**Kick-off memo: long-range survey aircraft**

Our survey and inspection crews fly power lines and pipelines from field tracks, with no runway. They need an unmanned fixed-wing aircraft that takes off and lands vertically. We will build and repair it ourselves, 60 a year.

**Flying**
- Payload 10 kg. Take-off mass at most 40 kg, which our permit fixes.
- 8 hours with a 4 kg camera, or 4 hours with 10 kg, at 80 km/h or faster. It must also fly with no payload.
- 3 minutes of hover per flight, with 9 kW allowed for it.
- It holds its heading in hover in an 8 m/s wind.
- Airframe: 3.8 g with a factor of 1.5 to breaking, and no yield in a 4.5 g gust.

**Handling**
- Span at most 4.2 m. For the van, no piece longer than 2.2 m.
- Two people fit and remove the wings without tools.
- No supply above 60 V DC. One hand action from outside must make the lift drives dead.
- It stands on damp, dusty grass and is made ready for each flight there. No flying in rain.

**Payload interface (existing cameras)**
- Six M4 screws in two rows 100 mm apart, at 65 mm pitch.
- A clear view straight down, 50 mm across, centred between the screws.
- 9 to 14 V, 3 A.

**Cost**
- €20,000 each for materials, bought parts and labour, without payload. Tooling must pay for itself within the first year's 60.

**Who makes it**
- Our shop does sheet metal, machining, woodwork, plastics forming, printing and assembly. Regular suppliers cover castings, forgings, composites, mouldings, springs, circuit boards and surface treatment.

Please come back with a layout, the load cases, a process for each family of pieces, and an open list of what still has to be tested.

# The design

## What 40 kg asks for

- Hover: 40 × 9.81 = 392 N, or 98 N for each of four rotors.
- Cruise at 25 m/s: with a lift-to-drag ratio of 10, drag is 39 N, or 1 kW. A 65% propeller needs 1.5 kW at the shaft.
- Airframe: 3.8 × 1.5 = 5.7 g to breaking.
- Mass: I budget 22 kg empty, which leaves 18 kg for fuel and payload.

## Where the energy comes from, and what carries the rotors

| Choice | Option | At the brief's limits | Result |
|---|---|---|---|
| Cruise energy | Batteries | 1.5 kW × 8 h / 0.85 = 14 kWh, 70 kg at 200 Wh/kg | Out |
| | Petrol | About 1 l/h, 5.9 kg for 8 h | Chosen |
| Lift | Tilting rotors | Tilt joints in the lift path, and petrol power would have to reach the rotors that drive the cruise | Out |
| | Fixed electric rotors, separate pusher | Rotors idle in cruise | Chosen |
| Rotor support | One wing, two long booms | 161 N × 0.77 m = 124 N m in a boom | Out |
| | Two wings in tandem, short pods | 161 N × 0.226 m = 36 N m at the rear spars | Chosen |
| Skins | Carbon sandwich | Lighter, but layup hours on every airframe | Out on cost |
| | Formed sheet on foam | Heavier, but quick on simple tools | Chosen |

Tandem wings mean four panels to plug in instead of two. I accept that for the short pods. The wings total about 1.35 m², so cruise needs a lift coefficient of 392 / (383 × 1.35) = 0.76. Span is 3,744 mm.

## Three minutes on the rotors

Four 6-cell packs form two series pairs: 44.4 V nominal, 50.4 V charged. They hold 4 × 22.2 × 6 = 533 Wh, and hover takes 9 kW × 0.05 h = 450 Wh.

| Drive | Needs | Has |
|---|---|---|
| Lift motor, direct | 2,250 W at 80 to 85% and 5,000 rpm: 3.4 to 3.7 N m | 3.5 N m rated, 6 peak |
| Pusher, direct | 1.5 kW at 7,000 rpm: 2.0 N m | 4.5 N m rated |
| Aileron servo | 0.3 × 383 Pa × 0.038 m² × 0.0475 m = 0.2 N m | 1 N m rated |
| Throttle servo | About 0.4 N m | 1 N m rated |

Elevators and rudder are smaller than the ailerons and use the same servo. Arm and horn are both 22 mm, so a wing surface turns as its servo does.

At an estimated 6,400 rpm a rotor gives (6,400 / 5,000)² × 98 = 161 N.

Rotor drag alone gives a yaw lever of only 3.5 / 98 = 36 mm. I lean each rotor 7° outward, which adds 0.77 m × sin 7° = 94 mm in the same sense.

## Wings that plug in without tools

Each panel has two aluminium tubes that slide into sleeves across the fuselage, with 0.4 mm of play. One M5 thumb screw per panel goes through a tongue, so the spars have no holes. Power and signals join in a blind-mating plug, whose socket floats in a rubber mount.

I work out the rear main spar first. I take 58% of the lift on the rear wing: 114 N a side at 0.82 m gives 93 N m for each g at the middle, and 76 at the root.

- **Root:** the main tube takes 92%, or 70 N m. A plain 22 × 0.9 tube has 302 mm³ and would reach 1,320 MPa at 5.7 g. Two liners raise it to 731 mm³: 547 MPa against 570.
- **Middle:** the spars stop here, so the sleeves carry everything, 94% of it in the main one. A 28 × 1.4 doubler brings that one to 1,228 mm³, about 407 MPa.
- **Pod twist:** at the rear roots it crosses the plug's opening between the spars. Aluminium doublers on both ribs carry it past. In front the plug lies ahead of both spars.

## Pieces and processes at 60 a year

| Family | Material | Process | What that asks of the shape |
|---|---|---|---|
| Fuselage, wing and pod skins | PC, 1.2 and 0.8 mm | Formed, routed | Halves; 1.5° draft on the fuselage |
| Wing cores | Rigid foam | Routed | Narrow pockets, spar seats open upward |
| Bulkheads, trays, ribs | Birch plywood, 3 to 6 mm | Laser | Tabs and slots |
| Firewall | Birch plywood, 9 mm | Laser, drilled, routed | Round-ended slots |
| Spars, sleeves, liners | 7075-T6 tube | Cut to length | Constant section |
| Front webs | 6061-T6, 2 mm | Laser | Flat |
| Pod beams | 5052-H32, 2.5 mm | Laser, bent | Channel whose flanges become wing ribs |
| Landing bow | 7075-T6, 8 mm | Laser, bent | 72 mm inside radius |
| Control surfaces, trailing edges | Spruce | Sawn | Straight wedges |
| Nose cap, wing tips | Resin | Printed | Hollow |
| Rudder, tail bay cover | ASA | Printed | Near the exhaust |
| Tank | HDPE | Rotationally moulded | 3 mm wall, large radii |

Motors, controllers, propellers, engine, servos, autopilot, packs and fuel fittings are bought.

## Petrol beside a plastic skin

Petrol can crack polycarbonate, so the shells round the tank bay and the tail are painted inside as well as out. A gasketed door separates the tank from the payload bay and its electrics. Drain tubes and hoses stand off the skin, so drips fall clear. All tank fittings are in its roof. The filler sits in a drained cup, and the tail is aired through slots on the left side.

## Balance with an empty payload bay

The engine is at the tail, so the packs go forward. Two steel plates in the nose, about 0.55 kg together, keep the centre of mass an estimated 10 to 19 mm ahead of the neutral point. They may come out from 2 kg of payload on.

## Wires and hoses

Current from each pair of packs passes its own fused pole of the arming socket in the left side, then the positive of two copper bars in a flame-retardant box, then a 125 A fuse for each wing panel. It returns over the negative bar. Hover draws 9,000 / 44.4 / 4 = 51 A in each branch. Two 11.1 V packs feed avionics, servos and payload.

Fuel runs from the tank through a cock, header tank, filter and pump to the injector.

## Building and servicing it

1. Bond the plywood frame and webs, with the rudder's servo, tail equipment and copper bars in place, then the sleeves' doublers, and the sleeves through them.
2. Hang the rudder, then close the shells from both sides.
3. Fit landing bow and engine. Build the wing panels on their spars.
4. Plug in the wings. Load tank, avionics and packs through the hatch.
5. Fit the propellers, and the arming plug last.

The tank slides out forward, once the lift packs, the avionics tray and the tank's door are out. Pump and control unit come out through side covers. A lift motor unplugs once its propeller and lower pod half are off.

## Check against the brief

- **Payload 10 kg within 40 kg:** estimated, not shown until weighed, and with a limit. The pieces add up to about 25.3 kg, over my 22 kg budget, so fuel and payload share 14.7 kg. A full tank (7.4 kg) leaves 7.3 kg.
- **8 h with 4 kg, 4 h with 10 kg:** 35.2 and 38.3 kg at take-off. Fuel use is to be tested.
- **80 km/h:** designed for 90; to be tested.
- **No payload:** stable by estimate. The margin is thin; to be tested, with more nose weight if it fails.
- **3 minutes at 9 kW:** to be tested. The packs' rated energy suffices, but with only 16% to spare, and the motors may need 3.7 N m, over their 3.5 rating. Voltage sag and winding heat must be worked out first; larger packs or motors may follow.
- **Heading in 8 m/s wind:** to be tested, once the wind's yaw moment is worked out.
- **3.8 g × 1.5, and 4.5 g:** at most 558 and 441 MPa in the rear main spar's tubes, 350 mm from the middle, against 570 and 503. Past the main spars' outer ends one 14 mm tube is left, and the skins must share the load. Not shown: the last 2% rests on an estimated lift share, and a payload shifts lift to the front wing. Work out the skins' share and the front spars, then load-test.
- **Span 4.2 m:** met, 3.74 m.
- **Pieces 2.2 m:** met; the fuselage is 1.99 m, a rear panel 1.87 m.
- **Wings without tools:** met, with one knurled thumb screw per panel.
- **60 V DC:** met, 50.4 V.
- **One action to make lift dead:** met, by the arming plug, which opens both pairs' positive leads.
- **Damp, dusty grass:** to be tested, as the motor windings are open. So are petrol drips, as a chip in the paint exposes the skin. Blades clear the ground by 77 mm at the pusher and 126 mm in front: the buyer must name the grass height, and legs and fin may have to grow.
- **Payload interface:** six M4 nuts at 65 mm in rows 100 mm apart, and a 50 mm window: met. The supply is 11.1 V through a 5 A fuse, with socket and lead rated for 5 A. A fuse should carry only about 75% of its rating for long: a 3 A one would give 2.25 A, too little for the 3 A asked, and this one gives 5 × 0.75 = 3.75 A. Current met by estimate; a steady 3 A is still to be tested. The voltage peaks at 13 V; its low end, less diode and lead losses, must be worked out against 9 V.
- **60 a year, €20,000, tooling:** not costed; parts, hours and tooling must be priced before release. Formed skins, laser-cut frames and plain tube spars serve it.

With four rotors, losing one in hover means losing the aircraft, which could fall on the crew. So the crew start and stop the rotors by radio from outside a cleared circle, and the autopilot holds the hover near its middle. A safe distance for them is still missing: before release, the circle's radius must be worked out from hover height and drift, and it may rule out narrow tracks. The model doesn't have this circle.

design.py (build123d, millimetres) builds the pieces and their assembly, and ends with product, the parts list, where each made piece names the folder of its shop programs. Its other words: bodies: what moves as one, the first standing still; joins: how the copies of a body hold; joints: a tree, each at 0 in the pose drawn; loops: pins that close a linkage; cables: drawn only; order: each copy with the way it comes from, and how far; show: about six seconds of the product at work; yearly: how many are made in a year; spec: the ratings, loads, sizes and flows of such a product; drives: what moves each axis; tools: tool points with their payload; balances: it walks, flies, swims or balances. Part 1 of 6:

FILE: design.py
"""Tandem-wing hybrid VTOL drone: four electric lift rotors under short pods, and a petrol pusher engine."""
import math
from functools import cache
from typing import NamedTuple

from build123d import *

# Sizes and places are in the aircraft's own frame: the nose is at x = 0 and points to +x. HEADING turns it to face -y.
# Handed pieces are built for the left side (+y) and mirrored for the right.

HEADING = Rot(0, 0, -90)  # nose toward -y, left wing toward +x
LEFT, RIGHT = SIDES = (1, -1)
UPPER, LOWER = 1, -1
GLUE = 0.1  # bond line
BARB = 0.5  # of a bush or fitting that snaps into a wall
SEAM = 0.08  # trimmed off each of two formed rims that are bonded edge to edge
DRAFT = math.tan(math.radians(1.5))
CLEARANCE = {2.2: 2.4, 3: 3.4, 4: 4.5, 5: 5.5}  # hole for each screw
PITCH = {3: 0.5, 4: 0.7, 5: 0.8}
TAPPING_PILOT = 1.6
CAP_HEAD = {3: (5.5, 3, 2.5), 4: (7, 4, 3), 5: (8.5, 5, 4)}  # ISO 4762: diameter, height, key
BUTTON_HEAD = {3: (5.7, 1.65, 2), 5: (9.5, 2.75, 3)}  # ISO 7380
TEE_NUT = {3: (10, 4.5, 2.8), 4: (15, 5.5, 5.8), 5: (15, 6.5, 8)}  # flange, barrel, length
INSERT, INSERT_BOSS = (4, 6), 10  # for M3: diameter, length
THIN_NUT = (5.5, 1.5)  # ISO 4035 M3: across flats, height

# ---------------------------------------------------------------- fuselage
# x, half width at the crease, heights of the crease, the back and the belly
HULL_ROWS = [(0, 6, 305, 312, 298), (-5, 13, 305, 321, 291), (-14, 20, 306, 331, 285), (-40, 33, 308, 351, 272),
             (-100, 57, 313, 389, 252), (-200, 85, 321, 438, 226), (-340, 111, 333, 483, 202), (-480, 123, 345, 505, 188),
             (-620, 126, 356, 512, 184), (-800, 122, 368, 504, 191), (-1000, 113, 377, 488, 211), (-1150, 105, 382, 476, 228),
             (-1310, 97, 385, 462, 241), (-1500, 83, 385, 444, 248), (-1715, 62, 385, 424, 250), (-1760, 57, 385, 420, 250)]
# Quarter sections from the crease to the middle plane: control points as shares of width and height
BACK_SHAPE = [(1, 0), (0.84, 0.4), (0.72, 0.9), (0.6, 1), (0, 1)]
BELLY_SHAPE = [(1, 0), (0.94, 0.4), (0.88, 0.9), (0.7, 1), (0, 1)]
SHELL_WALL = 1.2
NOSE_JOINT, TAIL_END = -24, -1715
TAIL_JOINT = -1090  # each side is two shells, to fit the router's table
OVERRUN = 16  # the formed shapes run on this far past their trim lines
FRONT_HULL = (NOSE_JOINT + OVERRUN / 2, TAIL_JOINT - OVERRUN)
HATCH_LINE = [(-812, 527), (-752, 489), (-680, 457), (-600, 426), (-450, 381), (-300, 353), (-150, 335), (-10, 327)]  # x, z
HATCH_GAP = 0.4
HATCH_FRONT = NOSE_JOINT - 2 * HATCH_GAP
HATCH_SCREW_X = -42
TONGUE, TONGUE_PAD, TONGUE_PAD_XS = (-769, 60, 24, 2), (20, 14), (-749, -797)  # x, length, width, thickness; it dips under the seal, from a pad in the hatch to one in the back
# A lip inside the shells' edge is the hatch's rebate, and carries a sponge seal: heights from the seam; the seal's thickness and squeeze
LIP_ZS, LIP_FRONT, SEAL_ZS, SEAL = (-4, 4), NOSE_JOINT - 7, (-1, 9), (2.4, 0.7)
SEAL_DEPTH = SHELL_WALL + SEAL[0] - SEAL[1]
HATCH_PIN, HATCH_PIN_HEAD, HATCH_PIN_PLAY, HATCH_LEG = (4, 11), (7, 1), 0.4, 7  # the hatch slides aft onto four pins, which hold its sides down on the seal
FILLER_X, FILLER_D, FILLER_CAP_D = -1247, 24, 42
SPILL_CUP, SPILL_WALL, FILLER_HOLE, SPILL_DRAIN = (36, 9), 1.5, 36.25, (-1300, 46)  # under the cap: diameter, depth; x, y where its hose leaves the belly
PITOT_D, PITOT_REACH, PITOT_LENGTH = 4, 2, 20
STATIC_AT, STATIC_D, STATIC_REACH, AIR_HOSE = (-650, 385), 4, 10, 3  # a flush static port in each side: x, z
CAMERA_X, CAMERA_D, CAMERA_FRAME, PANE_Z, PANE_THICK = -595, 50, 66, 190, 2  # the payload's window in the belly
# The tank's bay and the tail are aired and drained on the left side, and painted inside too, against petrol
AIR_SLOT, AIR_SLOT_PITCH, AIR_INLET = (48, 5), 12, (-775, 262)  # length, width; x, z of the middle one of three
DRAIN_D, BELLY_DRAINS, FIN_DRAIN = 6.2, ((-640, 24), (-706, 24)), (-1655, 18)  # x, y under payload and tank; x, z at the fin's foot
DRAIN_TUBE, HOSE_REACH = (6, 0.5, 12), 24  # tubes line the drains, and they and the hoses stand off, so that petrol drips clear of the skin
BREATHER_Y, BREATHER_BUSH = 56, (14.5, 1.7)  # where the tank's vent and overflow hose leaves the belly; its grommet's hole and groove
# Glass-epoxy strips lap the butt seams from inside
LAP_WIDTH, LAP_THICK, JOINT_LAP, FILLER_LAP = 24, 0.5, 50, 54
LAP_SEAT, LAP_ROOM = SHELL_WALL + GLUE, SHELL_WALL + LAP_THICK + 2 * GLUE  # depths under the outside: of a strip, and of what lies inside it
KEEL_LAPS = ((NOSE_JOINT - 12, CAMERA_X + CAMERA_FRAME / 2 + 1), (CAMERA_X - CAMERA_FRAME / 2 - 1, TAIL_JOINT + JOINT_LAP / 2 + 1))
CROWN_LAP, SPINE_LAP, TAIL_LAP = (HATCH_SCREW_X + 7, -728), (-820, TAIL_JOINT + JOINT_LAP / 2 + 1), (TAIL_JOINT - JOINT_LAP / 2 - 1, -1290)
# Covers in the left tail shell, over the pump, the engine's control unit and the rudder servo: x, z, length, height
PUMP_BAY, UNIT_BAY, SERVO_BAY = BAYS = (-1230, 308, 104, 80), (-1385, 309, 132, 80), (-1648, 313, 96, 80)
BAY_RADIUS, BAY_GAP, BAY_LAP, BAY_LIP, BAY_FRAME, BAY_SCREW_INSET = 10, 0.5, 8, 6, 2, 8
BAY_RIM = (2, 0.15)  # width and depth of the step round each opening, where the formed sheet is thinner

# Fins: leading x, z, trailing x, z, half thickness
LOWER_FIN_ROWS = [(-1650, -6, -1776, -6, 8), (-1562, 52, -1756, 52, 8.5), (-1472, 104, -1738, 104, 9.5), (-1358, 153, -1721, 153, 10.5),
                  (-1228, 192, -1708, 192, 11.5), (-1150, 211, -1701, 211, 12), (-1085, 234, -1693, 234, 12), (-1040, 266, -1682, 266, 12)]
UPPER_FIN_ROWS = [(-1262, 440, -1700, 400, 12), (-1312, 462, -1697, 426, 12), (-1392, 499, -1690, 480, 11.5), (-1460, 540, -1696, 535, 10.5),
                  (-1525, 584, -1712, 578, 9), (-1590, 627, -1738, 620, 7.5), (-1655, 666, -1768, 654, 6), (-1718, 696, -1798, 681, 4.5),
                  (-1780, 712, -1824, 700, 3), (-1833, 716, -1846, 713, 1.8)]
FIN_RIB_ZS = (462, 515)
SPIGOT_XS, SPIGOT_D, SPIGOT_WALL, SPIGOT_LENGTH = (-1486, -1564), 8, 1, 176
ANTENNA_X = -1525  # in the upper fin
SHOE_HIGH = 10
FIN_POINT = 3  # trimmed off the upper fin's sharp tip
FIN_BLEND = [(-1110, -2.5), (-1160, 9), (-1230, 14.6), (-1350, 16.3), (-1500, 15.3), (-1600, 13), (-1660, 9.5), (-1690, 4), (-1708, -2.5)]  # x, half width under the belly
FIN_SLOT = ((-1485, 203), (-1425, 188), 3)  # vent in the right side of the lower fin: its ends and width
RUDDER_FOOT, RUDDER_RAKE, RUDDER_SPAN = (-1720, 36), 18.7, 192  # lower end of the hinge line, its lean, its length
RUDDER_NOSE, RUDDER_SHROUD, RUDDER_GAP = 5, 3.5, 1.8
RUDDER_CELL = ((-6, 4.2), (-28, 1.7))  # runs through it from end to end: x, half width
RUDDER_SERVO_UP, STOCK_D, STOCK_DEPTH, STOCK_LENGTH = 254, 5, 40, 95  # along the hinge line
PIVOT_D, PIVOT_LENGTH, PIVOT_REACH, SERVO_PLATE = 3, 20, 8, (60, 6)  # the plate's length and thickness
PLATE_SCREWS = 26  # pitch of the two that hold the servo's plate
FIN_POST_X, FIN_POST_TAB, FIN_POST_THICK = 24, (268, 16), 6  # ahead of the hinge line; middle and width of its tabs, along that line
CHEEK = (-1606, 281, 32, 36, 2)  # spreads the post's load over a tail web: x, z, length, height, thickness

# Frame
PLY, THICK_PLY = 3, 6
TAB_PLAY = 0.2
NOSE_FRAME, BATTERY_FRAME, TANK_FRAME = (-150, PLY), (-400, PLY), (-690, PLY)  # front face, thickness
JOINT_FRAME, TAIL_FRAME, FIN_FRAME, FIREWALL = (TAIL_JOINT + PLY, PLY), (TAIL_JOINT, PLY), (-1585, 4), (TAIL_END + 9, 9)
FRONT_WEB_Y, LONGERON_Y, REAR_WEB_Y, TAIL_WEB_Y = 33, 35, 38, 18  # inner faces
FRONT_WEB_THICK, FRONT_WEB_WINDOWS = 2, ((-378, 249, 26), (-324, 232, 18), (-226, 246, 22), (-192, 251, 18))  # x, z, diameter
FRONT_WEB_TABS, REAR_WEB_TABS, TAIL_WEB_TABS = ([(257, 12)], [(250, 24)]), [(312, 24), (394, 20)], [(290, 24), (357, 24)]  # z, width
NOSE_SHELF_Z, BATTERY_TRAY_Z, PAYLOAD_TRAY_Z, RAIL_Z, TANK_TRAY_Z, ENGINE_TRAY_Z, FIN_DECK_Z = 284, 268, 214, 318, 238, 287, 345  # undersides
TRAY_TABS = [(-18, 16), (18, 16)]  # y, width
PAYLOAD_PITCH, PAYLOAD_TRAY_Y = (65, 100), 72  # six M4 nuts about the window
RAIL_Y, RAIL_TAB = 80, (98, 12)
FORMER_DEPTH = 16
# Longerons: a sill under each edge of the hatch, two keelsons and two under the roof; the last four run on across the joint
SILL_ARC, SILL_ENDS, SILL_WIDTH = (17, 324, 2100), (NOSE_FRAME[0] - PLY - GLUE, -740), 14  # the top face's lowest point x, z, and its radius
KEELSON_ENDS, KEELSON_LAP_Z, KEELSON_JOINT_Z, LIMBER_XS = (-360, -1200), 234, 272, (-640, -706)
ROOF_ENDS, ROOF_JOINT_Z, ROOF_LAP_Z = (-782, -1190), 454, 410
TANK_WAY = (78, TANK_TRAY_Z + PLY, 30)  # in the tank bulkhead: half width, sill, corner radius
HATCH_PINS = {BATTERY_FRAME: (84, 354), TANK_FRAME: (84, 453)}  # y, z
DOOR, DOOR_SCREWS = (79, 226), (62, 235)  # it shuts petrol fumes off from the electrics: half width, lower edge; y, z
GASKET, GASKET_TOP = (5, 5, 1.5), (7, 1)  # width, thickness and squeeze in the bulkhead; width and squeeze under the hatch
WAY_D = 20  # of the wires' holes in the bulkheads, at y, z:
SIGNAL_WAY, POWER_WAY, FRONT_WAY, JOINT_SIGNAL_WAY, JOINT_POWER_WAY = (98, 352), (98, 298), (93, 280), (86, 372), (86, 332)
FIREWALL_WAY_ZS, FIREWALL_WAY_D = (300, 402), 18

# Front legs: one sprung bow
LEG_X, LEG_TOP_Z, LEG_THICK, LEG_RADIUS, LEG_ANGLE = -275, 207, 8, 72, 45  # 7075-T6 is bent cold to nine times its thickness
LEG_FLAT, LEG_FOOT, LEG_WIDTHS, LEG_RAKE = 22, 20, (44, 24), 32
LEG_SCREWS = (24, 30)  # pitch along and across
LEG_SPACER, LEG_PLATE = (10, 21), (40, 6)  # diameter, length; length, thickness
FOOT_PAD = (16, 3)


# ---------------------------------------------------------------- wings
class Wing(NamedTuple):
    """In a wing's own frame x runs forward from the straight trailing edge, and z up from the flat underside."""
    tail_x: float
    under_z: float
    incidence: float
    root_y: float
    root_chord: float
    skin_y: float  # where the skins end and the tip begins
    skin_chord: float
    tip_rows: tuple  # y, leading x, trailing x, lift of the underside
    shoulder_rows: tuple  # y, growth ahead, growth behind, scale above, scale below
    spar: tuple  # main tube: x, z, diameter, wall, outer end
    sleeve_d: float
    doubler: tuple  # bonded over the middle of the main sleeve, where the spars end and the moment is greatest: diameter, length
    drag_wall: float  # of the second tube
    drag_spar_y: float  # outer end of the second tube
    way_x: float  # of the root plug and the wires
    lock_x: float  # of the tongue that locks the panel
    pod_y: float
    pod_parting: tuple  # x, z and droop of the plane between the pod's halves
    pod_upper: tuple  # x on that plane, half width, height
    pod_lower: tuple
    motor: tuple  # x, z of the motor's base
    web: tuple  # ends of the pod beam's web
    controller_x: float
    vent_x: float  # on the parting plane: the air slots in the keel
    former_xs: tuple  # on the parting plane: round the beam, and in the pod's free end
    notch_x: float  # how far the skins are cut away for the beam
    surface_y: float  # inner end of the control surface
    servo_y: float


FRONT = Wing(tail_x=-432, under_z=232, incidence=2, root_y=230, root_chord=242, skin_y=1290, skin_chord=134,
             tip_rows=((1290, 134, 0, 0), (1315, 131, 0, 0), (1340, 121, -1, 1), (1362, 94, -3, 2), (1382, 52, -7, 4), (1402, -4, -14, 7)),
             shoulder_rows=((238, -1, 0, 1, 1), (230, 0, 0, 1, 1), (190, 5, 2, 1.04, 1), (155, 11, 14, 1.22, 1), (125, 17, 52, 1.68, 1),
                            (100, 23, 124, 2.4, 1), (70, 29, 205, 2.85, 1), (20, 30, 240, 2.9, 1)),
             spar=(140, 14.4, 20, 1.2, 624.5), sleeve_d=22, doubler=(25, 200), drag_wall=1.2, drag_spar_y=1130, way_x=172, lock_x=112, pod_y=595,
             pod_parting=(-227.6, 246, 11),
             pod_upper=((217, 6, 5), (211, 17, 11), (190, 34, 19), (160, 46, 23), (125, 52, 23), (80, 50, 22), (30, 46, 21),
                        (-10, 43, 20), (-45, 35, 16), (-64, 24, 11), (-76, 8, 4)),
             pod_lower=((217, 6, 5), (211, 17, 10), (190, 34, 20), (160, 46, 28), (125, 52, 34), (80, 50, 33), (30, 46, 28),
                        (-10, 43, 25), (-45, 35, 22), (-64, 24, 16), (-76, 8, 6)),
             motor=(-105, 219), web=(-79, -169), controller_x=-159, vent_x=17, former_xs=(70, 188), notch_x=180, surface_y=690, servo_y=730)
REAR = Wing(tail_x=-1550, under_z=367, incidence=0, root_y=160, root_chord=270, skin_y=1690, skin_chord=180,
            tip_rows=((1690, 180, 0, 0), (1750, 176.5, 0, 0), (1800, 171, 0, 0), (1828, 145, 1, 1), (1852, 86, 3, 2), (1872, 16, 6, 4)),
            shoulder_rows=((168, -0.5, 0, 1, 1), (160, 0, 0, 1, 1), (135, 3, 2, 1.02, 1), (112, 14, 9, 1.11, 1.1), (92, 38, 32, 1.36, 1.4),
                           (72, 62, 84, 1.58, 1.7), (45, 68, 130, 1.6, 1.8)),
            spar=(165, 16, 22, 0.9, 1150), sleeve_d=25, doubler=(28, 160), drag_wall=0.8, drag_spar_y=1400, way_x=113, lock_x=194, pod_y=695,
            pod_parting=(-1550, 366.9, 0),
            pod_upper=((186, 8, 8), (170, 24, 28), (150, 36, 39), (120, 45, 44), (60, 50, 44), (0, 52, 41), (-60, 53, 36), (-100, 52, 32),
                       (-150, 44, 24), (-200, 25, 13), (-226, 11, 6), (-236, 4, 3)),
            pod_lower=((84, 10, 3), (74, 30, 7), (50, 45, 14), (0, 52, 26), (-60, 53, 34), (-100, 52, 36),
                       (-150, 44, 29), (-200, 25, 14), (-226, 11, 6), (-236, 4, 3)),
            motor=(-1650, 352), web=(-1676, -1586), controller_x=-1596, vent_x=6, former_xs=(-41, -170), notch_x=112, surface_y=880, servo_y=930)
CORNERS = [(wing, side) for wing in (FRONT, REAR) for side in SIDES]
SKIN_WALL = 0.8
# The foam cores carry the skins on lands, between pockets too narrow to let them buckle
CORE_START, CORE_CELL, CORE_LAND, CORE_NOSE, CORE_WALL, CORE_BAY, CORE_RADIUS = 73, 22, 6, 12, 8, 180, 6.5
CORE_GROOVE, CORE_GROOVE_ZS, SERVO_ROOM = 12, (19.5, 14), (54, 92, 17)  # from below: for the wires in the inner and the outer core, and for the servo
FLAP, FLAP_HIGH, EDGE_HIGH = 48, 14, 1.2  # the trailing wedge behind the skins: its chord and two heights
EDGE_GROOVE, EDGE_WALL = 26, 2.2  # in the wedge's fixed parts
NOSE_LINE, NOSE_RUN = 7, 30  # height of the leading edge, and where the underside turns up to it
SHOULDER_EDGE = 3  # radius of the shoulder's trailing edge
ROOT_GAP = 0.3
TIP_WALL, TIP_SPIGOT, TIP_SOLID = 1.2, 10, 22  # the last is the length of the solid point
DRAG_SPAR, DRAG_SLEEVE_D = (86, 11.4, 14), 16  # second tube: x, z, diameter
TUBE_PLAY, SLEEVE_PLAY, LEAD_IN = 0.2, 0.4, 0.5  # where a tube is bonded, where a spar slides, and the chamfer on both
SPAR_START, DRAG_START = 2, 22  # the spars end near the middle plane; the main one enters its sleeve first
# Two tubes, one in the other, are bonded into each rear main spar with epoxy, so that its wall grows toward the sleeve's mouth: diameter, wall, length
SPAR_LINER, ROOT_LINER = (20, 0.9, 640), (18, 1.2, 240)
ROOT_LINER_Y = 110  # its inner end; the spar liner is flush with the spar's
LOCK_INSET, LOCK_HOLE, LOCK_Z, LOCK_PLAY = 20, 12, 5.5, 0.4  # the screw's place inside the root; the tongue's underside
LOCK_TONGUE, LOCK_HEAD, LOCK_END, KEEPER_THICK = (12, 3), (20, 5), 8, 6  # width, thickness; width, length; beyond the screw
LOCK_SLOT_DROP = 1.3  # the rib's slot is as high as the laser needs, and is filled under the tongue
WAY_Z, BEAM_WAY_D, ROOT_PLUG, PLUG_MOUNT = 13, 14, (26, 14, 15), 1.5  # the plug's width, height and length; the wall of the socket's rubber mount
RIB_DOUBLER_THICK, RIB_DOUBLER_LAP, SOCKET_FLOAT = 2.5, 4, 0.6  # it ends this far beyond each sleeve, and leaves the socket this much room
ROOT_DOUBLER_THICK, PLUG_TAIL, PLUG_TAIL_PLAY = 1.5, (CORE_CELL - 2, ROOT_PLUG[1] - 2, 3), 0.4  # only the plug's tail passes it: width, height, corner radius
PLUG_PINS, PLUG_PIN, PLUG_KEY = 17, (5.5, 11), 7  # pitch; diameter, length; the D-shaped block of signal contacts
HINGE_SPAR = 8
HINGE_AXIS, HINGE_D, HINGE_DEPTH, HINGE_BORE, HINGE_INSET = (47.5, 7), 4.8, 20, 12, 70
SURFACE_BEVEL, SURFACE_GAP = 3, 1.6

# Pods and lift drives
POD_SHAPE = [(1, 0), (0.975, 0.35), (0.88, 0.8), (0.48, 1), (0, 1)]
POD_WALL, KEEL_GAIN = 1.2, 0.1  # the formed sheet stays this much thicker along the keel
POD_OPENING, POD_HOLE_D = 94, 8
POD_FORMER, POD_FORMER_FLOOR, POD_FORMER_WINDOW = 12, -20, (40, 18)  # thickness, height under the beam, opening in the free end
BEAM_WIDTH, BEAM_THICK, NOTCH_WIDTH, NOTCH_RADIUS = 59, 2.5, 62, 5
BEAM_WINDOW_D, BEAM_WINDOWS = 18, ((-62, 8), (-20, 12), (6, 14), (32, 16))  # in the rear beams' flanges: x, z in the wing's frame
ROTOR_CANT = 7  # outward, for yaw control in hover
MOTOR_D, MOTOR_HIGH, MOTOR_CIRCLE, HUB_DROP = 85, 46, 40, 50
HUB_D, HUB_HIGH, HUB_PILOT, HUB_CIRCLE, CLAMP_THICK = 34, 12, 10, 23, 3
CONTROLLER, CONTROLLER_FINS, CONTROLLER_SCREWS = (58, 40, 18), (9, 8), (9, 30)  # count and depth of its grooves; x and pitch of its screws
# The motor's leads leave the side of its base and run under the web, to a plug in the controller's overhanging end
MOTOR_BASE, SHAFT_HOLE, LEAD_DROP, LEAD_PITCH, LEAD_WAY = (62, 7), 16, 4.5, 5.2, (23, 5.5)  # the last is the notch in the former, which the plug passes: width, depth
PHASE_PLUG, PHASE_PLUG_X, PHASE_PINS = (10, 20, 8), -17, 5
POD_VENT, POD_VENT_PITCH, POD_VENTS = (46, 6), 10, 4  # the rotor draws air in round the motor, along the controller's fins and out of these
# Blades: radius, chord, thickness
ROTOR_BLADE = [(14, 22, 8), (35, 28, 7.5), (60, 46, 6.5), (95, 66, 5.5), (140, 62, 4.5), (200, 49, 3.5), (255, 36, 2.5), (280, 29, 2), (292, 22, 1.2)]
PUSHER_BLADE = [(19, 30, 12), (40, 30, 11.5), (70, 37, 10), (110, 44, 7.5), (160, 43, 5.5), (210, 35, 4), (255, 24, 2.8), (280, 12, 1.6)]
BLADE_PITCH = 254
ROTOR_ANGLES = (48, -70, 30, -84)  # as parked: front left, front right, rear left, rear right
ROTOR_HANDS = (-1, 1, 1, -1)  # 1 turns anticlockwise, seen from above

# Servos and linkages
SERVO_CASE, SERVO_SHAFT_X = (36, 15, 30), 10  # length, width, height; shaft from the near end
SERVO_LUGS, SERVO_LUG_Z, SERVO_LUG_THICK = 42, -8, 2
SPLINE_D, SPLINE_HIGH = 5.9, 4.5
SERVO_AXIS = (115, 8.6)
CRANK, ARM_THICK, ARM_Z = 22, 3, 3.5  # arm and horn are equal, so the surface turns as the servo does
BALL_D, BALL_OFFSET, SOCKET_REACH, PUSHROD = 6, 5, 17, 50
SURFACE_THROW, RUDDER_THROW, THROTTLE_THROW = 20, 25, 75
COVER, COVER_X, COVER_SHIFT, COVER_THICK = (54, 72), 123, 12, 1.25
COVER_SCREWS, RAIL = (36, 62), (52, 18, 6)
HORN_ROOT, HORN_SLOT = (16, 38), 3.2

# ---------------------------------------------------------------- engine
THRUST_Z = 357
ENGINE_SCREWS = (66, 80)  # across, up
SHIELD = 0.5  # bright sheet between the firewall and the mufflers
ISOLATOR, STANDOFF, ISOLATOR_STUD = (15, 15), (15, 12), 22  # diameter, length
ENGINE_PLATE, ENGINE_LENGTH = 6, 142  # from the mounting face to the propeller
CYLINDER_ZS = (44, 56)  # left and right, behind the mounting face
MUFFLER_Y, MUFFLER_DROP, MUFFLER, PIPE_DROP = 66, 72, (42, 92), 196
PORT_DROP, PLUG_Y, MUFFLER_SCREWS = 31, 112, 30  # exhaust and intake faces under the crankshaft; spark plug caps; pitch
THROTTLE_Z, THROTTLE_DROP, THROTTLE_SERVO_Z, THROTTLE_SCREWS, THROTTLE_BORE = 40, 76, 68, 48, 20
AIR_FILTER = (40, 36, 48)
PUSHER_HUB, PUSHER_CIRCLE, PUSHER_ANGLE, WASHER_THICK = (48, 20), 29, 29, 5
SPINNER, SPINNER_BORE, SPINNER_WEB = (50, 80, 1.2), 9.5, 6  # diameter, length, wall; the screw's recess and seat
SPINNER_REGISTER = 6  # centres it on the crankshaft's end

# ---------------------------------------------------------------- equipment
TANK, TANK_RADIUS, TANK_EDGE, TANK_WALL = (372, 152, 206), 40, 20, 3  # holds 10 litres, and slides out forward through the hatch
TANK_X, PAD_THICK, TANK_STRAP_X = -884, 2, -790
CHOCK_FRAME, CHOCK_Z = (-1030, 12), 388  # two foam chocks hold the tank's rear end down
ELBOW_HIGH, ELBOW_REACH, FILL_HOSE, FUEL_HOSE, COLLET = 11, 18, 12, 5, 3  # a push-in fitting is this much wider than its hose
FILL_DROP = 30  # the filler neck's outlet
ULLAGE = 6  # the vent's float shuts this far under the roof, and leaves 2% for the petrol to expand; beyond 50 mbar its relief valve lets the rest overflow
LARGE_PORT, SMALL_PORT, GROMMET_WALL, GROMMET_SQUEEZE = 19, 12, 3, 0.5  # each fitting's stem squeezes its grommet by a sixth
# All in the tank's roof, under the hatch: x, y, hole, and the way that the socket points
TANK_PORTS = {"fill": (152, 0, LARGE_PORT, 0), "vent": (152, 26, LARGE_PORT, -90), "feed": (152, -24, SMALL_PORT, 0), "level": (122, 21, LARGE_PORT, 0)}
CLUNK, CLUNK_X = (11, 12), -960  # diameter, height
LIFT_PACK, LIFT_PACK_X, LIFT_STRAP_XS = (140, 49, 60), -262, (-220, -318)
PACK_PLUG, PACK_PLUG_Z, PACK_POLES = (28, 12, 8, 16), 51, 7  # width, height, length in and out of the socket; plus lies this far left of its middle
SMALL_PACK, SMALL_PACK_X, NOSE_SHELF = (135, 44, 25), -122, (-58, -186, 28)  # in the nose, for balance; the shelf's ends, and the half width of its tongue
PACK_PAD = (130, 38, PAD_THICK)  # between the packs, so that their cells can swell
# Two steel plates beside the avionics packs keep the centre of mass ahead of the neutral point with no payload; they may come out from 2 kg of payload on
TRIM_ENDS, TRIM_Y, TRIM_THICK, TRIM_SCREWS = (-76, -144), 26, 20, ((-94, 35), (-134, 44))
LIFT_PACK_Y, LIFT_PACK_STEP, SMALL_PACK_STEP = (LIFT_PACK[1] + PAD_THICK) / 2, LIFT_PACK[2] + PAD_THICK, SMALL_PACK[2] + PAD_THICK
STRAP = (20, 1.5)
AVIONICS_TRAY, AVIONICS_X, AVIONICS_SCREWS, TRAY_POST = (100, 184), -456, (84, 174), 40  # over the lift bus, so that the payload's bay is open
BOARD, BOARD_AT, BOARD_HOLES, BOARD_POST = (70, 100, 1.6), (AVIONICS_X, -31), (62, 92), 8
AUTOPILOT, AUTOPILOT_AT, AUTOPILOT_FOAM = (44, 94, 30), (AVIONICS_X, 46), (40, 90, 4)
AIR_DATA, AIR_DATA_AT = (36, 18, 12), (AVIONICS_X, 81)
RECEIVER, RECEIVER_ATS = (50, 36, 14), ((-598, -99), (-540, -99))
RADIO, RADIO_AT = (64, 30, 16), (AVIONICS_X, -98)
MAST_AT = (-664, -111)
PAYLOAD_SOCKET, PAYLOAD_SOCKET_AT = (40, 24, 14), (-610, 96)
ENGINE_UNIT, ENGINE_UNIT_AT = (100, 60, 32), (-1385, 0)
PUMP, PUMP_AT, PUMP_PORT = (70, 36, 36), (-1230, 0), (-11, 23)  # y, z of its sockets
HEADER, HEADER_AT = (76, 48, 46), (-1140, 0)
TAIL_UNITS = ((HEADER, HEADER_AT), (PUMP, PUMP_AT), (ENGINE_UNIT, ENGINE_UNIT_AT))
UNIT_LEDGE, TAIL_TRAY_WINDOWS = 8, ((-1300, 60), (-1510, 100))  # each stands on a ledge round a window in the tail tray; x and length of its other windows
SWITCH, SWITCH_XS, SWITCH_Y, SWITCH_BARREL = (56, 30, 32), (AVIONICS_X, -545), 98, (28, 24)  # arming socket and ignition switch, flush in the left side
TOGGLE_REACH, PLUG_RING = 16, (30, 20, 6)  # beyond the barrel; the arming plug's finger ring: outside, inside, thickness
BUS_BAR, BUS_BAR_XS, BUS_PITCH = (134, 12, 5), (-416, -484), 15  # plus, minus
BUS_POST_DS, BUS_POSTS = (10, 12), (15, 20)  # across flats and heights: under the bars, and under the fuses
STUD_HEAD, STUD_LENGTH, SPRING_WASHER, NUT = (9, 5), 10, (9.2, 1.2), (8, 4.7)  # the stud is moulded into its insulator; DIN 127 and ISO 4032 M5
LINK_PITCH, LINK_WIDTH, LINK_HIGHS = 30, 12, (4.5, 8.5)  # MIDI fuses and bolt-on current sensors, and their heights over the bar
BUS_BOX, BUS_WALL, BUS_PARTITION_X = (-407.5, -492.5, 70, 36), 2, -465  # ends, half width, height
SENSOR_LEAD, SENSOR_LEAD_Z = 2.5, 6.5  # over the bar
LUG_RISE, LUG_LENGTH, LUG_D = 11.5, 11, 8  # the barrel stands clear of a socket spanner
ANTENNA = (14, 46)
UNIT_SOCKET = 4  # height of the sockets on a boxed unit
BOARD_PLUGS = {"pack 1": (27, 28), "pack 2": (27, 5), "switch": (28, -24), "autopilot": (-29, 27), "signals": (-29, 0), "engine": (-28, -28), "payload": (1, 43),
               "Front left": (16, 43), "Rear left": (-15, 43), "Front right": (17, -43), "Rear right": (0, -43), "tail": (-17, -43)}
PLUG_HIGH, LOOM_Z = 10, 400
LIFT_WIRE, FEED_WIRE, STARTER_WIRE, POLES = 5, 6, 3.5, (("red", 2.6), ("black", -2.6))  # silicone wire of 6, 10 and 2.5 mm2; the two poles lie one over the other


# ================================================================ curves and lofts
def steps(start, end, count):
    return [start + (end - start) * k / (count - 1) for k in range(count)]


def between(rows, at):
    """The row at that station, on smooth curves through the given rows."""
    rows = sorted(rows)
    k = max(0, min(len(rows) - 2, sum(r[0] <= at for r in rows) - 1))

    def slope(i, n):
        a, b, c = rows[max(i - 1, 0)], rows[i], rows[min(i + 1, len(rows) - 1)]
        if a is b or b is c:
            return (c[n] - a[n]) / (c[0] - a[0])
        return ((b[n] - a[n]) / (b[0] - a[0]) * (c[0] - b[0]) + (c[n] - b[n]) / (c[0] - b[0]) * (b[0] - a[0])) / (c[0] - a[0])

    h = rows[k + 1][0] - rows[k][0]
    t = (at - rows[k][0]) / h
    return [(1 + 2 * t) * (1 - t) ** 2 * rows[k][n] + t * (1 - t) ** 2 * h * slope(k, n)
            + t * t * (3 - 2 * t) * rows[k + 1][n] + t * t * (t - 1) * h * slope(k + 1, n) for n in range(1, len(rows[0]))]


def bezier(points, t):
    n = len(points) - 1
    return [sum(math.comb(n, i) * t ** i * (1 - t) ** (n - i) * p[k] for i, p in enumerate(points)) for k in range(len(points[0]))]


def spline(points):
    return Edge.make_spline([Vector(p) for p in points], parameters=steps(0, 1, len(points)))


def closed(*edges):
    """A wire through the edges in turn, with straight lines across the gaps."""
    joined = []
    for edge, after in zip(edges, edges[1:] + edges[:1]):
        joined += [edge] + ([Edge.make_line(edge @ 1, after @ 0)] if (edge @ 1 - after @ 0).length > 1e-6 else [])
    return Wire(joined)


def handed(part, side):
    """The left-hand piece as it is, or its mirror image for the right."""
    if side == LEFT:
        return part
    with BuildPart() as right:
        mirror(part, about=Plane.XZ)
    return right.part


def slab(x=(-3000, 500), y=(-2500, 2500), z=(-500, 1500)):
    """A block between those bounds."""
    x, y, z = sorted(x), sorted(y), sorted(z)
    return Solid.make_box(x[1] - x[0], y[1] - y[0], z[1] - z[0], Plane((x[0], y[0], z[0])))


def rod(diameter, start, end):
    way = Vector(end) - Vector(start)
    return Solid.make_cylinder(diameter / 2, way.length, Plane(Vector(start), z_dir=way))


def root_of(function, low, high):
    """Where the function changes its sign."""
    for _ in range(40):
        middle = (low + high) / 2
        low, high = (middle, high) if (function(middle) > 0) == (function(low) > 0) else (low, middle)
    return low


def grid(along, across):
    return [(a * along / 2, b * across / 2) for a in (1, -1) for b in (1, -1)]


def bolt_circle(diameter):
    return grid(diameter / math.sqrt(2), diameter / math.sqrt(2))


def place(origin, z=(0, 0, 1), x=None, side=LEFT, frame=Location()):
    """A copy's place in that frame, given for the left side."""
    x = x or ((1, 0, 0) if abs(z[0]) < 0.5 else (0, 1, 0))
    origin, x, z = ((v[0], side * v[1], v[2]) for v in map(tuple, (origin, x, z)))
    return frame * Plane(origin, x_dir=x, z_dir=z).location


# ---------------------------------------------------------------- fuselage
def inset_row(rows, x, inset):
    """The row at x, and how far each size is to be drawn in to leave a wall of that thickness."""
    row, ahead = between(rows, x), between(rows, x + 0.1)
    return row, [inset * math.hypot(1, (b - a) / 0.1) for a, b in zip(row, ahead)]


def hull_row(x, inset=0.0):
    (width, crease, back, belly), wall = inset_row(HULL_ROWS, x, inset)
    return width - wall[0], crease, back - wall[2], belly + wall[3]


def hull_quarter(row, level):
    """Control points (y, z) from the crease to the back or the belly, where the halves meet with draft."""
    width, crease, back, belly = row
    z, shape = (back, BACK_SHAPE) if level == UPPER else (belly, BELLY_SHAPE)
    return [(width * u, crease + (z - crease) * v - level * DRAFT * width * u * (v == 1)) for u, v in shape]


def hull_width(x, z, inset=0.0):
    row = hull_row(x, inset)
    quarter = hull_quarter(row, UPPER if z > row[1] else LOWER)
    return bezier(quarter, root_of(lambda t: bezier(quarter, t)[1] - z, 0, 1))[0]


def hull_height(x, y, level, inset=0.0):
    quarter = hull_quarter(hull_row(x, inset), level)
    return bezier(quarter, root_of(lambda t: bezier(quarter, t)[0] - abs(y) - 1e-6, 0, 1))[1]


def hull_section(row, x, half=False):
    arcs = [[(x, side * y, z) for y, z in hull_quarter(row, level)[::-side * level]]
            for side, level in ((LEFT, UPPER), (LEFT, LOWER), (RIGHT, LOWER), (RIGHT, UPPER))]
    return closed(*(Edge.make_bezier(*arc) for arc in arcs[:2 if half else 4]))


def hull_stations(start, end):
    """Closer together toward both ends."""
    return [start + (end - start) * (1 - math.cos(angle)) / 2 for angle in steps(0, math.pi, max(12, round(abs(start - end) / 24)))]


@cache
def hull(start, end, inset=0.0, half=False):
    """The fuselage between two stations, or its left half."""
    return Solid.make_loft([hull_section(hull_row(x, inset), x, half) for x in hull_stations(start, end)])


def frame_outline(frame, inset=SHELL_WALL + GLUE):
    """The room for a bulkhead, laid flat with y across and z up."""
    rows = [hull_row(x, inset) for x in (frame[0], frame[0] - frame[1])]
    row = [pick(sizes) for pick, sizes in zip((min, min, min, max), zip(*rows))]
    return Face(Plane.YZ.to_local_coords(hull_section(row, 0)))


@cache
def hatch_seam():
    """The shells' edge under the hatch, on the plane y = 0."""
    return Edge.make_spline([Vector(x, 0, z) for x, z in HATCH_LINE])


def seam_height(x):
    return (hatch_seam() @ root_of(lambda t: (hatch_seam() @ t).X - x, 0, 1)).Z


def over_seam(lift=0.0, stretches=1):
    """All that lies above the seam."""
    seam, ts = hatch_seam().moved(Pos(0, 0, lift)), steps(0, 1, stretches + 1)
    edges = [seam] if stretches == 1 else [spline([seam @ t for t in steps(a, b, 6)]) for a, b in zip(ts, ts[1:])]
    return prism(closed(*edges, Edge.make_line(((seam @ 1).X, 0, 600), ((seam @ 0).X, 0, 600))))


def back_frame(x, inset=0.0):
    """On the fuselage's back, with z square to it."""
    z, ahead = hull_row(x, inset)[2], hull_row(x + 1, inset)[2]
    return place((x, 0, z), z=(z - ahead, 0, 1), x=(1, 0, ahead - z))


def fin_section(level, k, half, hollow):
    """Through row k: an aerofoil whose edges are rounded to the skin's thickness, or the room inside the skin."""
    rows = [(n, *row) for n, row in enumerate(UPPER_FIN_ROWS if level == UPPER else LOWER_FIN_ROWS)]
    (lead, trail), (next_lead, next_trail) = ([Vector(row[n], 0, row[n + 1]) for n in (0, 2)] for row in (between(rows, k), between(rows, k + 0.01)))
    aft, depth, wall = (trail - lead).normalized(), between(rows, k)[4] - SHELL_WALL, 0 if hollow else SHELL_WALL
    nose, tail = (edge + aft * way * SHELL_WALL / aft.cross((after - edge).normalized()).length for edge, after, way in ((lead, next_lead, 1), (trail, next_trail, -0.7)))
    wedge = 30 / ((trail - lead).length + 60)
    shape = [(0, 0), (0.06, 0.8), (0.35, 1.4), (1 - wedge, 1 if level == LOWER else 0.6), (1, 0)]
    edges = []
    for side in SIDES[:1 if half else 2]:
        out = Vector(0, side, 0)
        flank = [nose + (tail - nose) * u + out * (wall + depth * v) for u, v in shape]
        arcs = [flank] if hollow else [[lead, lead + out * 0.8 * wall, flank[0]], flank, [flank[-1], trail + out * 0.8 * wall, trail]]
        edges += [Edge.make_bezier(*arc[::side]) for arc in arcs[::side]]
    return closed(*edges)


@cache
def fin_body(level, half=False, hollow=False):
    """The upper or the lower fin, its left half, or the room in that half."""
    last = len(UPPER_FIN_ROWS if level == UPPER else LOWER_FIN_ROWS) - 1
    return Solid.make_loft([fin_section(level, k, half, hollow) for k in steps(0, last - (0.04 if level == UPPER else 0.02) * hollow, 3 * last + 1)])


def fin_room(level):
    return fin_body(level, True, True)


def fin_width(level, x, z):
    """Half the width of what is bonded between a fin's skins."""
    hits = fin_room(level).find_intersection_points(Axis((x, 50, z), (0, -1, 0)))
    return max((point.Y for point, _ in hits), default=0) - GLUE


@cache
def fin_seat():
    """The upper fin's lower edge, along the fuselage's back."""
    stations = steps(UPPER_FIN_ROWS[0][0] + 10, TAIL_END, 14)
    return spline([(x, 0, hull_height(x, max(fin_width(UPPER, x, hull_row(x)[2]), 0), UPPER) + GLUE) for x in stations])


def prism(wire, reach=300):
    """All that lies within an outline on the plane y = 0, to both sides of it."""
    return Solid.extrude(Face(wire).moved(Pos(0, -reach, 0)), (0, 2 * reach, 0))


def rudder_frame():
    """At the lower end of the hinge line, with z along it."""
    return Location((RUDDER_FOOT[0], 0, RUDDER_FOOT[1]), (0, RUDDER_RAKE, 0))


def rudder_notch():
    """What is cut from the lower fin for the rudder."""
    with BuildSketch(Plane.XZ) as notch:
        with Locations((RUDDER_SHROUD, -RUDDER_GAP)):
            RectangleRounded(58, RUDDER_SPAN + 2 * RUDDER_GAP, 2.5, align=(Align.MAX, Align.MIN))
    return rudder_frame() * notch.sketch.face().outer_wire()


def fin_slot():
    (x0, z0), (x1, z1), width = FIN_SLOT
    with BuildSketch(Plane.XZ) as slot:
        SlotCenterPoint(((x0 + x1) / 2, (z0 + z1) / 2), (x1, z1), width)
    return slot.sketch.face().outer_wire()


def side_frame(x, z, side=LEFT):
    """On the fuselage's side, with z square to it."""
    y = hull_width(x, z)
    slope_x, slope_z = hull_width(x + 0.5, z) - hull_width(x - 0.5, z), hull_width(x, z + 0.5) - hull_width(x, z - 0.5)
    return place((x, y, z), z=(-slope_x, 1, -slope_z), x=(1, slope_x, 0), side=side)


def air_slots(x, z):
    with BuildSketch(Plane.XZ) as slots:
        with Locations((x, z)), GridLocations(1, AIR_SLOT_PITCH, 1, 3):
            SlotOverall(*AIR_SLOT)
    return [slot.outer_wire() for slot in slots.sketch.faces()]


def breather_frame():
    """On the belly, with z square to it."""
    x = TANK_X + TANK_PORTS["vent"][0]
    return side_frame(x, hull_height(x, BREATHER_Y, LOWER))


def drain_places():
    """Each tube starts flush with the inside of the skin."""
    belly = [place((x, y, hull_height(x, y, LOWER, SHELL_WALL)), z=DOWN) for x, y in BELLY_DRAINS]
    return belly + [place((FIN_DRAIN[0], fin_width(LOWER, *FIN_DRAIN), FIN_DRAIN[1]), z=PORT)]


def make_drain_tube():
    return make_tube(*DRAIN_TUBE)


def bay_outline(bay, grown=0.0):
    x, z, length, high = bay
    with BuildSketch(Plane.XZ) as outline:
        with Locations((x, z)):
            RectangleRounded(length + 2 * grown, high + 2 * grown, BAY_RADIUS + grown)
    return outline.sketch.face().outer_wire()


def bay_screws(bay):
    x, z, length, high = bay
    return [side_frame(x + dx, z + dz) for dx, dz in grid(length - 2 * BAY_SCREW_INSET, high - 2 * BAY_SCREW_INSET)]


def tail_hull(inset):
    return hull(TAIL_JOINT + OVERRUN, TAIL_END - OVERRUN, inset, True)


def front_mould(inset):
    """The left front shell's outside, or the tool inside it."""
    return hull(*FRONT_HULL, inset, True).fuse(shoulder(FRONT, inset))


def fin_blend(inset):
    """Fills the corner between the belly and the lower fin."""
    wires = []
    for x in steps(FIN_BLEND[0][0], FIN_BLEND[-1][0], 31):
        z, width = hull_row(x)[3], between(FIN_BLEND, x)[0] - inset * math.sqrt(2)
        wires.append(Wire.make_polygon([(x, 0, z - width), (x, width + 8, z + 8), (x, 0, z + 8)]))
    return Solid.make_loft(wires)


def tail_mould(inset):
    return tail_hull(inset).fuse(fin_blend(inset)).fuse(shoulder(REAR, inset), fin_body(LOWER, True, inset > 0))


# ---------------------------------------------------------------- wings
def wing_frame(wing):
    return Location((wing.tail_x, 0, wing.under_z), (0, -wing.incidence, 0))


def chord_at(wing, y):
    return wing.root_chord + (wing.skin_chord - wing.root_chord) * (y - wing.root_y) / (wing.skin_y - wing.root_y)


def foil_controls(chord, level):
    """Control points (x, z) from the leading edge: over the top to the trailing wedge, or round to the flat underside."""
    run, rise = chord - FLAP, (FLAP_HIGH - EDGE_HIGH) / FLAP
    if level == UPPER:
        return [(chord, NOSE_LINE), (chord, NOSE_LINE + 0.065 * chord), (chord - 0.27 * run, 0.24 * chord - NOSE_LINE),
                (FLAP + 0.3 * run, FLAP_HIGH + 0.3 * run * rise), (FLAP, FLAP_HIGH)]
    return [(chord, NOSE_LINE), (chord, 0.2 * NOSE_LINE), (chord - 0.45 * NOSE_RUN, 0), (chord - NOSE_RUN, 0)]

def foil_points(chord, level, inset=0.0, count=17):
    """Points (x, z) of that curve, that far inside it."""
    controls, points = foil_controls(chord, level), []
    for t in steps(0, 1, count):
        (x, z), before, after = (bezier(controls, t + d) for d in (0, -1e-5, 1e-5))
        way = Vector(after[0] - before[0], after[1] - before[1]).normalized() * level * inset
        points.append((x - way.Y, z + way.X))
    if level == UPPER:
        points[-1] = (FLAP, FLAP_HIGH - inset * math.hypot(1, (FLAP_HIGH - EDGE_HIGH) / FLAP))
    return points


def foil_edges(chord, y, level, inset=0.0):
    """One side of the section at y, from the leading edge back to the trailing wedge."""
    nose = spline([(x, y, z) for x, z in foil_points(chord, level, inset)])
    return [nose] if level == UPPER else [nose, Edge.make_line(nose @ 1, (FLAP, y, inset))]


def backwards(edges):
    return [edge.reversed(reconstruct=True) for edge in reversed(edges)]


def wing_section(chord, y, inset=0.0, wedge=False):
    """The closed section at y, with or without the trailing wedge."""
    edge = [Edge.make_line((inset, y, EDGE_HIGH - inset), (inset, y, inset))] if wedge else []
    return closed(*foil_edges(chord, y, UPPER, inset), *edge, *backwards(foil_edges(chord, y, LOWER, inset)))


def shoulder_points(wing, y, level):
    """The wing's root section as it grows toward the fuselage: points from the leading to the trailing edge."""
    ahead, behind, above, below = between(wing.shoulder_rows, y)
    chord, r = wing.root_chord, SHOULDER_EDGE
    if level == UPPER:
        base = foil_points(chord, UPPER, count=11) + [((FLAP + r) / 2, (FLAP_HIGH + 2 * r) / 2 - 0.5), (r, 2 * r)]
    else:
        base = foil_points(chord, LOWER, count=6) + [(r + (chord - NOSE_RUN - r) * share, 0) for share in (0.93, 0.82, 0.67, 0.5, 0.33, 0.16, 0)]
    points = []
    for x, z in base:
        share = (x - r) / (chord - r)
        line = r + level * r + (NOSE_LINE - r - level * r) * share
        points.append(Vector(x + ahead * share - behind * (1 - share), y, line + (z - line) * (above if level == UPPER else below)))
    return points


def shoulder_section(wing, y, inset=0.0):
    sides, inset = [], inset - DRAFT * (wing.root_y - y)
    for level in (UPPER, LOWER):
        here, there = shoulder_points(wing, y, level), shoulder_points(wing, y + 0.1, level)
        curve, points = spline(here), []
        for k, (p, q) in enumerate(zip(here, there)):
            along = curve.tangent_at(p) if k else Vector(0, 0, level)
            inward = Vector(-along.Z, 0, along.X) * level if k < len(here) - 1 else Vector(0, 0, -level)
            points.append(p + inward * inset * math.hypot(1, (q - p).dot(inward) / 0.1))
        sides.append(points)
    top, bottom = sides[0][-1], sides[1][-1]
    sweep = math.hypot(1, (there[-1].X - here[-1].X) / 0.1)
    reach = Vector(-4 / 3 * (SHOULDER_EDGE - inset) * sweep, 0, 0)
    return closed(spline(sides[0]), Edge.make_bezier(top, top + reach, bottom + reach, bottom), spline(sides[1][::-1]))


@cache
def shoulder(wing, inset=0.0):
    """The fairing from the left wing's root into the fuselage, in the aircraft's frame; it runs on past the root."""
    stations = steps(wing.shoulder_rows[0][0], wing.shoulder_rows[-1][0], 18)
    return Solid.make_loft([wing_frame(wing) * shoulder_section(wing, y, inset) for y in stations])


def tip_section(wing, y, inset=0.0):
    """The skins' last section, shrunk and swept to the tip's row at y."""
    lead, trail, lift = between(wing.tip_rows, y)
    along = (lead - trail) / wing.skin_chord
    up = along ** 0.75
    sweep = (lead - between(wing.tip_rows, y + 0.1)[0]) / 0.1
    along -= inset * (math.hypot(1, sweep) - 1) / wing.skin_chord  # keeps the wall along the raked leading edge
    top, bottom = ([(trail + x * along, y, lift + z * up) for x, z in foil_points(wing.skin_chord, level, inset / up)] for level in (UPPER, LOWER))
    edge = trail + 9 * inset
    return closed(spline(top), Edge.make_line((edge, y, lift + EDGE_HIGH + 0.8 * inset), (edge, y, lift + inset)), spline(bottom[::-1]))


def skin_notch(wing):
    """The cut-out for the pod beam: from the leading edge in front, from the trailing wedge behind."""
    with BuildSketch() as notch:
        with Locations((wing.notch_x, wing.pod_y)):
            RectangleRounded(100, NOTCH_WIDTH, NOTCH_RADIUS, align=(Align.MIN if wing is FRONT else Align.MAX, Align.CENTER))
    return notch.sketch.face()


def servo_opening(wing):
    with BuildSketch() as opening:
        with Locations((COVER_X, wing.servo_y + COVER_SHIFT)):
            RectangleRounded(COVER[0] + 0.6, COVER[1] + 0.6, NOTCH_RADIUS + 0.3)
    return opening.sketch.face()


def skin_cuts(wing, level):
    return [skin_notch(wing)] * (wing is FRONT or level == UPPER) + [servo_opening(wing)] * (level == LOWER)


def lock_y(wing):
    return wing.root_y - LOCK_INSET


def hinge_ys(wing):
    return steps(wing.surface_y + HINGE_INSET + 20, wing.skin_y - HINGE_INSET, 3)


def horn_y(wing):
    """The plane of the servo's arm and of the horn."""
    return wing.servo_y - ARM_Z - ARM_THICK / 2


# ---------------------------------------------------------------- pods
def pod_frame(wing, side=LEFT):
    """On the plane between the pod's halves."""
    x, z, droop = wing.pod_parting
    return Location((x, side * wing.pod_y, z), (0, droop, 0))


def motor_frame(wing, side=LEFT):
    """At the motor's base, with z along the thrust."""
    return Location((wing.motor[0], side * wing.pod_y, wing.motor[1]), (-side * ROTOR_CANT, 0, 0))


def pod_arcs(wing, level, inset):
    """From nose to tail, the left and the right arc of each section of a pod half."""
    rows = wing.pod_upper if level == UPPER else wing.pod_lower
    start, end = rows[0][0] - inset, rows[-1][0] + inset
    for t in steps(0, 1, 28):
        x = start + (end - start) * (0.25 * t + 0.75 * (1 - math.cos(math.pi * t)) / 2)
        (width, high), wall = inset_row(rows, x, inset)
        arcs = [[(x, side * (width - wall[0]) * u, level * (high - wall[1]) * v) for u, v in POD_SHAPE[::side]] for side in SIDES]
        yield [Edge.make_bezier(*arc) for arc in arcs]


@cache
def pod_body(wing, level, inset=0.0):
    """One half of a pod, or the room in it."""
    return Solid.make_loft([closed(*arcs) for arcs in pod_arcs(wing, level, inset)])


def pod_ring(wing, x, inset):
    """The section through both halves at x."""
    (upper, upper_wall), (lower, lower_wall) = (inset_row(rows, x, inset) for rows in (wing.pod_upper, wing.pod_lower))
    width, heights = min(upper[0] - upper_wall[0], lower[0] - lower_wall[0]), {UPPER: upper[1] - upper_wall[1], LOWER: lower[1] - lower_wall[1]}
    return closed(*(Edge.make_bezier(*[(x, side * width * u, level * heights[level] * v) for u, v in POD_SHAPE[::side * level]])
                    for side, level in ((LEFT, UPPER), (RIGHT, UPPER), (RIGHT, LOWER), (LEFT, LOWER))))


def saddle_edges(wing, level, offset):
    """Where a pod half meets the wing, that far outboard of the pod's middle: from front to rear, in the pod's frame."""
    y = wing.pod_y + offset
    points = foil_points(chord_at(wing, y), level, -GLUE if level == UPPER else -2 * SEAM)[0 if level == UPPER else 1:]
    x, z = points[-1]
    tail = (-30, z - (x + 30) * (FLAP_HIGH - EDGE_HIGH) / FLAP) if level == UPPER else (FLAP, z)
    curve = spline([(x, y, z) for x, z in points])
    return [pod_frame(wing).inverse() * wing_frame(wing) * edge for edge in (curve, Edge.make_line(curve @ 1, (tail[0], y, tail[1])))]


def saddle(wing, level):
    """The wing's room in a pod half, open toward the other half."""
    wires = []
    for offset in (-70, 70):
        edges = saddle_edges(wing, level, offset)
        rear, front = (Vector(p.X, p.Y, -level * 50) for p in (edges[-1] @ 1, edges[0] @ 0))
        wires.append(closed(*edges, Edge.make_line(rear, front)))
    return Solid.make_loft(wires, ruled=True)


def pod_screw_frame(wing, x):
    """On the lower half's keel, with z square to it; in the pod's frame."""
    before, here, after = (between(wing.pod_lower, x + dx)[1] for dx in (-0.5, 0, 0.5))
    return place((x, 0, -here), z=(before - after, 0, -1), x=(0, 1, 0))


def motor_in_pod(wing):
    return pod_frame(wing).inverse() * motor_frame(wing)


def pod_opening_centre(wing):
    """Where the motor's axis leaves the lower half."""
    centre = (motor_in_pod(wing) * Pos(0, 0, -16 if wing is FRONT else -6)).position
    return round(centre.X), round(centre.Y)


def beam_profile(wing):
    """The pod beam's flanges from the side, as (x, z) in the aircraft's frame; they reach below the web."""
    chord, inset = chord_at(wing, wing.pod_y + BEAM_WIDTH / 2), SKIN_WALL + 1.5 * GLUE
    top = foil_points(chord, UPPER, inset, 33)
    near, far = (wing.web[0], wing.motor[1] - 10), (wing.web[1], wing.motor[1] - 10)

    def in_wing(points):
        return [tuple((wing_frame(wing) * Pos(x, 0, z)).position)[::2] for x, z in points]

    if wing is FRONT:
        rib = [(wing.notch_x + 2, inset), (DRAG_SPAR[0] - 14, inset), *[p for p in top[::-1] if DRAG_SPAR[0] - 14 < p[0] < wing.notch_x + 6]]
        return [near, far, (far[0], far[1] + 19), *in_wing(rib), (far[0], far[1] + 39), (near[0], near[1] + 23)]
    rib = [(FLAP - 3, inset), (wing.spar[0] + 20, inset), *[p for p in top if wing.notch_x - 6 < p[0] < wing.spar[0] + 20], (FLAP, 32)]
    return [near, far, (far[0], far[1] + 20), *in_wing(rib), (far[0], far[1] + 53), (near[0], near[1] + 34)]


def beam_holes(wing):
    """(x, z, diameter) of the flanges' holes for spars and wires, and for lightness at the tail."""
    holes = [(x, z, d + TUBE_PLAY) for x, z, d, *_ in (wing.spar, DRAG_SPAR)] + [(wing.way_x, WAY_Z, BEAM_WAY_D)]
    holes += [(x, z, BEAM_WINDOW_D) for x, z in BEAM_WINDOWS if wing is REAR]
    return [(*tuple((wing_frame(wing) * Pos(x, 0, z)).position)[::2], d) for x, z, d in holes]


def wingward(wing):
    """The way along x from the motor to its controller."""
    return math.copysign(1, wing.controller_x - wing.motor[0])


def controller_screws():
    return [(CONTROLLER_SCREWS[0], side * CONTROLLER_SCREWS[1] / 2) for side in SIDES]


def web_holes(wing):
    """(x, y, diameter) of the holes in the beam's web, from the motor's axis; the middle one clears the shaft's retainer."""
    controller = [(wing.controller_x - wing.motor[0] - wingward(wing) * x, y, CLEARANCE[3]) for x, y in controller_screws()]
    return [(x, y, CLEARANCE[4]) for x, y in bolt_circle(MOTOR_CIRCLE)] + controller + [(0, 0, SHAFT_HOLE)]


def pod_vents(wing):
    with BuildSketch() as vents:
        with Locations((wing.vent_x, 0)), GridLocations(1, POD_VENT_PITCH, 1, POD_VENTS):
            SlotOverall(*POD_VENT)
    return vents.sketch


def leg_section():
    """Corners (y, z) of the left leg's upper face, before its two bends are rounded."""
    turn = math.radians(LEG_ANGLE)
    knee = LEG_FLAT + (LEG_RADIUS + LEG_THICK) * math.tan(turn / 2)
    drop = LEG_TOP_Z - LEG_THICK - FOOT_PAD[1]
    ankle = knee + drop / math.tan(turn)
    return [(knee, 0), (ankle, -drop), (ankle + LEG_RADIUS * math.tan(turn / 2) + LEG_FOOT, -drop)]


# ================================================================ fuselage skins
def lock_frame(wing, side=LEFT):
    """Under the lock's tongue, with z down along its screw."""
    return place((wing.lock_x, lock_y(wing), LOCK_Z), z=(0, 0, -1), side=side, frame=wing_frame(wing))


def switch_z():
    return RAIL_Z + PLY + SWITCH[2] / 2


@cache
def front_shell():
    with BuildPart() as shell:
        add(front_mould(0))
        add(front_mould(SHELL_WALL), mode=Mode.SUBTRACT)
        add(slab(x=(NOSE_JOINT - GLUE, TAIL_JOINT + SEAM), y=(SEAM, FRONT.root_y)), mode=Mode.INTERSECT)
        add(over_seam(), mode=Mode.SUBTRACT)
        with Locations(lock_frame(FRONT)):
            Cylinder(LOCK_HOLE / 2, 20, align=(Align.CENTER, Align.CENTER, Align.MIN), mode=Mode.SUBTRACT)
        with Locations(*[(LEG_X + x, y, LEG_TOP_Z) for x, y in grid(*LEG_SCREWS) if y > 0]):
            Cylinder(LEG_SPACER[0] / 2 + 0.5, 30, mode=Mode.SUBTRACT)
        with Locations((CAMERA_X, 0, PANE_Z)):
            Cylinder(CAMERA_D / 2, 30, mode=Mode.SUBTRACT)
        with Locations(side_frame(*STATIC_AT)):
            Cylinder((STATIC_D + 0.2) / 2, 10, mode=Mode.SUBTRACT)
    return shell.part


def make_front_shell(side):
    """Half of the fuselage from the nose to behind the tank, with the front wing's shoulder."""
    with BuildPart() as shell:
        add(handed(front_shell(), side))
        if side == LEFT:  # arming plug, ignition switch, air inlet and drains
            add([rod(SWITCH_BARREL[0] + 2, (x, SWITCH_Y, switch_z()), (x, 140, switch_z())) for x in SWITCH_XS], mode=Mode.SUBTRACT)
            add([prism(slot) for slot in air_slots(*AIR_INLET)], mode=Mode.SUBTRACT)
            add([rod(DRAIN_D, (x, y, 170), (x, y, 230)) for x, y in BELLY_DRAINS], mode=Mode.SUBTRACT)
            with Locations(breather_frame()):
                Cylinder(BREATHER_BUSH[0] / 2, 10, mode=Mode.SUBTRACT)
    return shell.part


@cache
def tail_shell():
    with BuildPart() as shell:
        add(tail_mould(0))
        add(tail_mould(SHELL_WALL), mode=Mode.SUBTRACT)
        add(slab(x=(TAIL_JOINT - SEAM, -2000), y=(SEAM, REAR.root_y), z=(SHOE_HIGH + GLUE, 600)), mode=Mode.INTERSECT)
        add(slab(x=(TAIL_END, -2000), z=(230, 600)), mode=Mode.SUBTRACT)
        add(prism(rudder_notch()), mode=Mode.SUBTRACT)
        with Locations(lock_frame(REAR)):
            Cylinder(LOCK_HOLE / 2, 20, align=(Align.CENTER, Align.CENTER, Align.MIN), mode=Mode.SUBTRACT)
        with Locations(back_frame(FILLER_X)):
            Cylinder(FILLER_HOLE / 2, 20, mode=Mode.SUBTRACT)
        with Locations(*[(x, 0, hull_row(x)[2]) for x in (*SPIGOT_XS, ANTENNA_X)]):
            Cylinder((SPIGOT_D + TUBE_PLAY) / 2, 20, mode=Mode.SUBTRACT)
    return shell.part
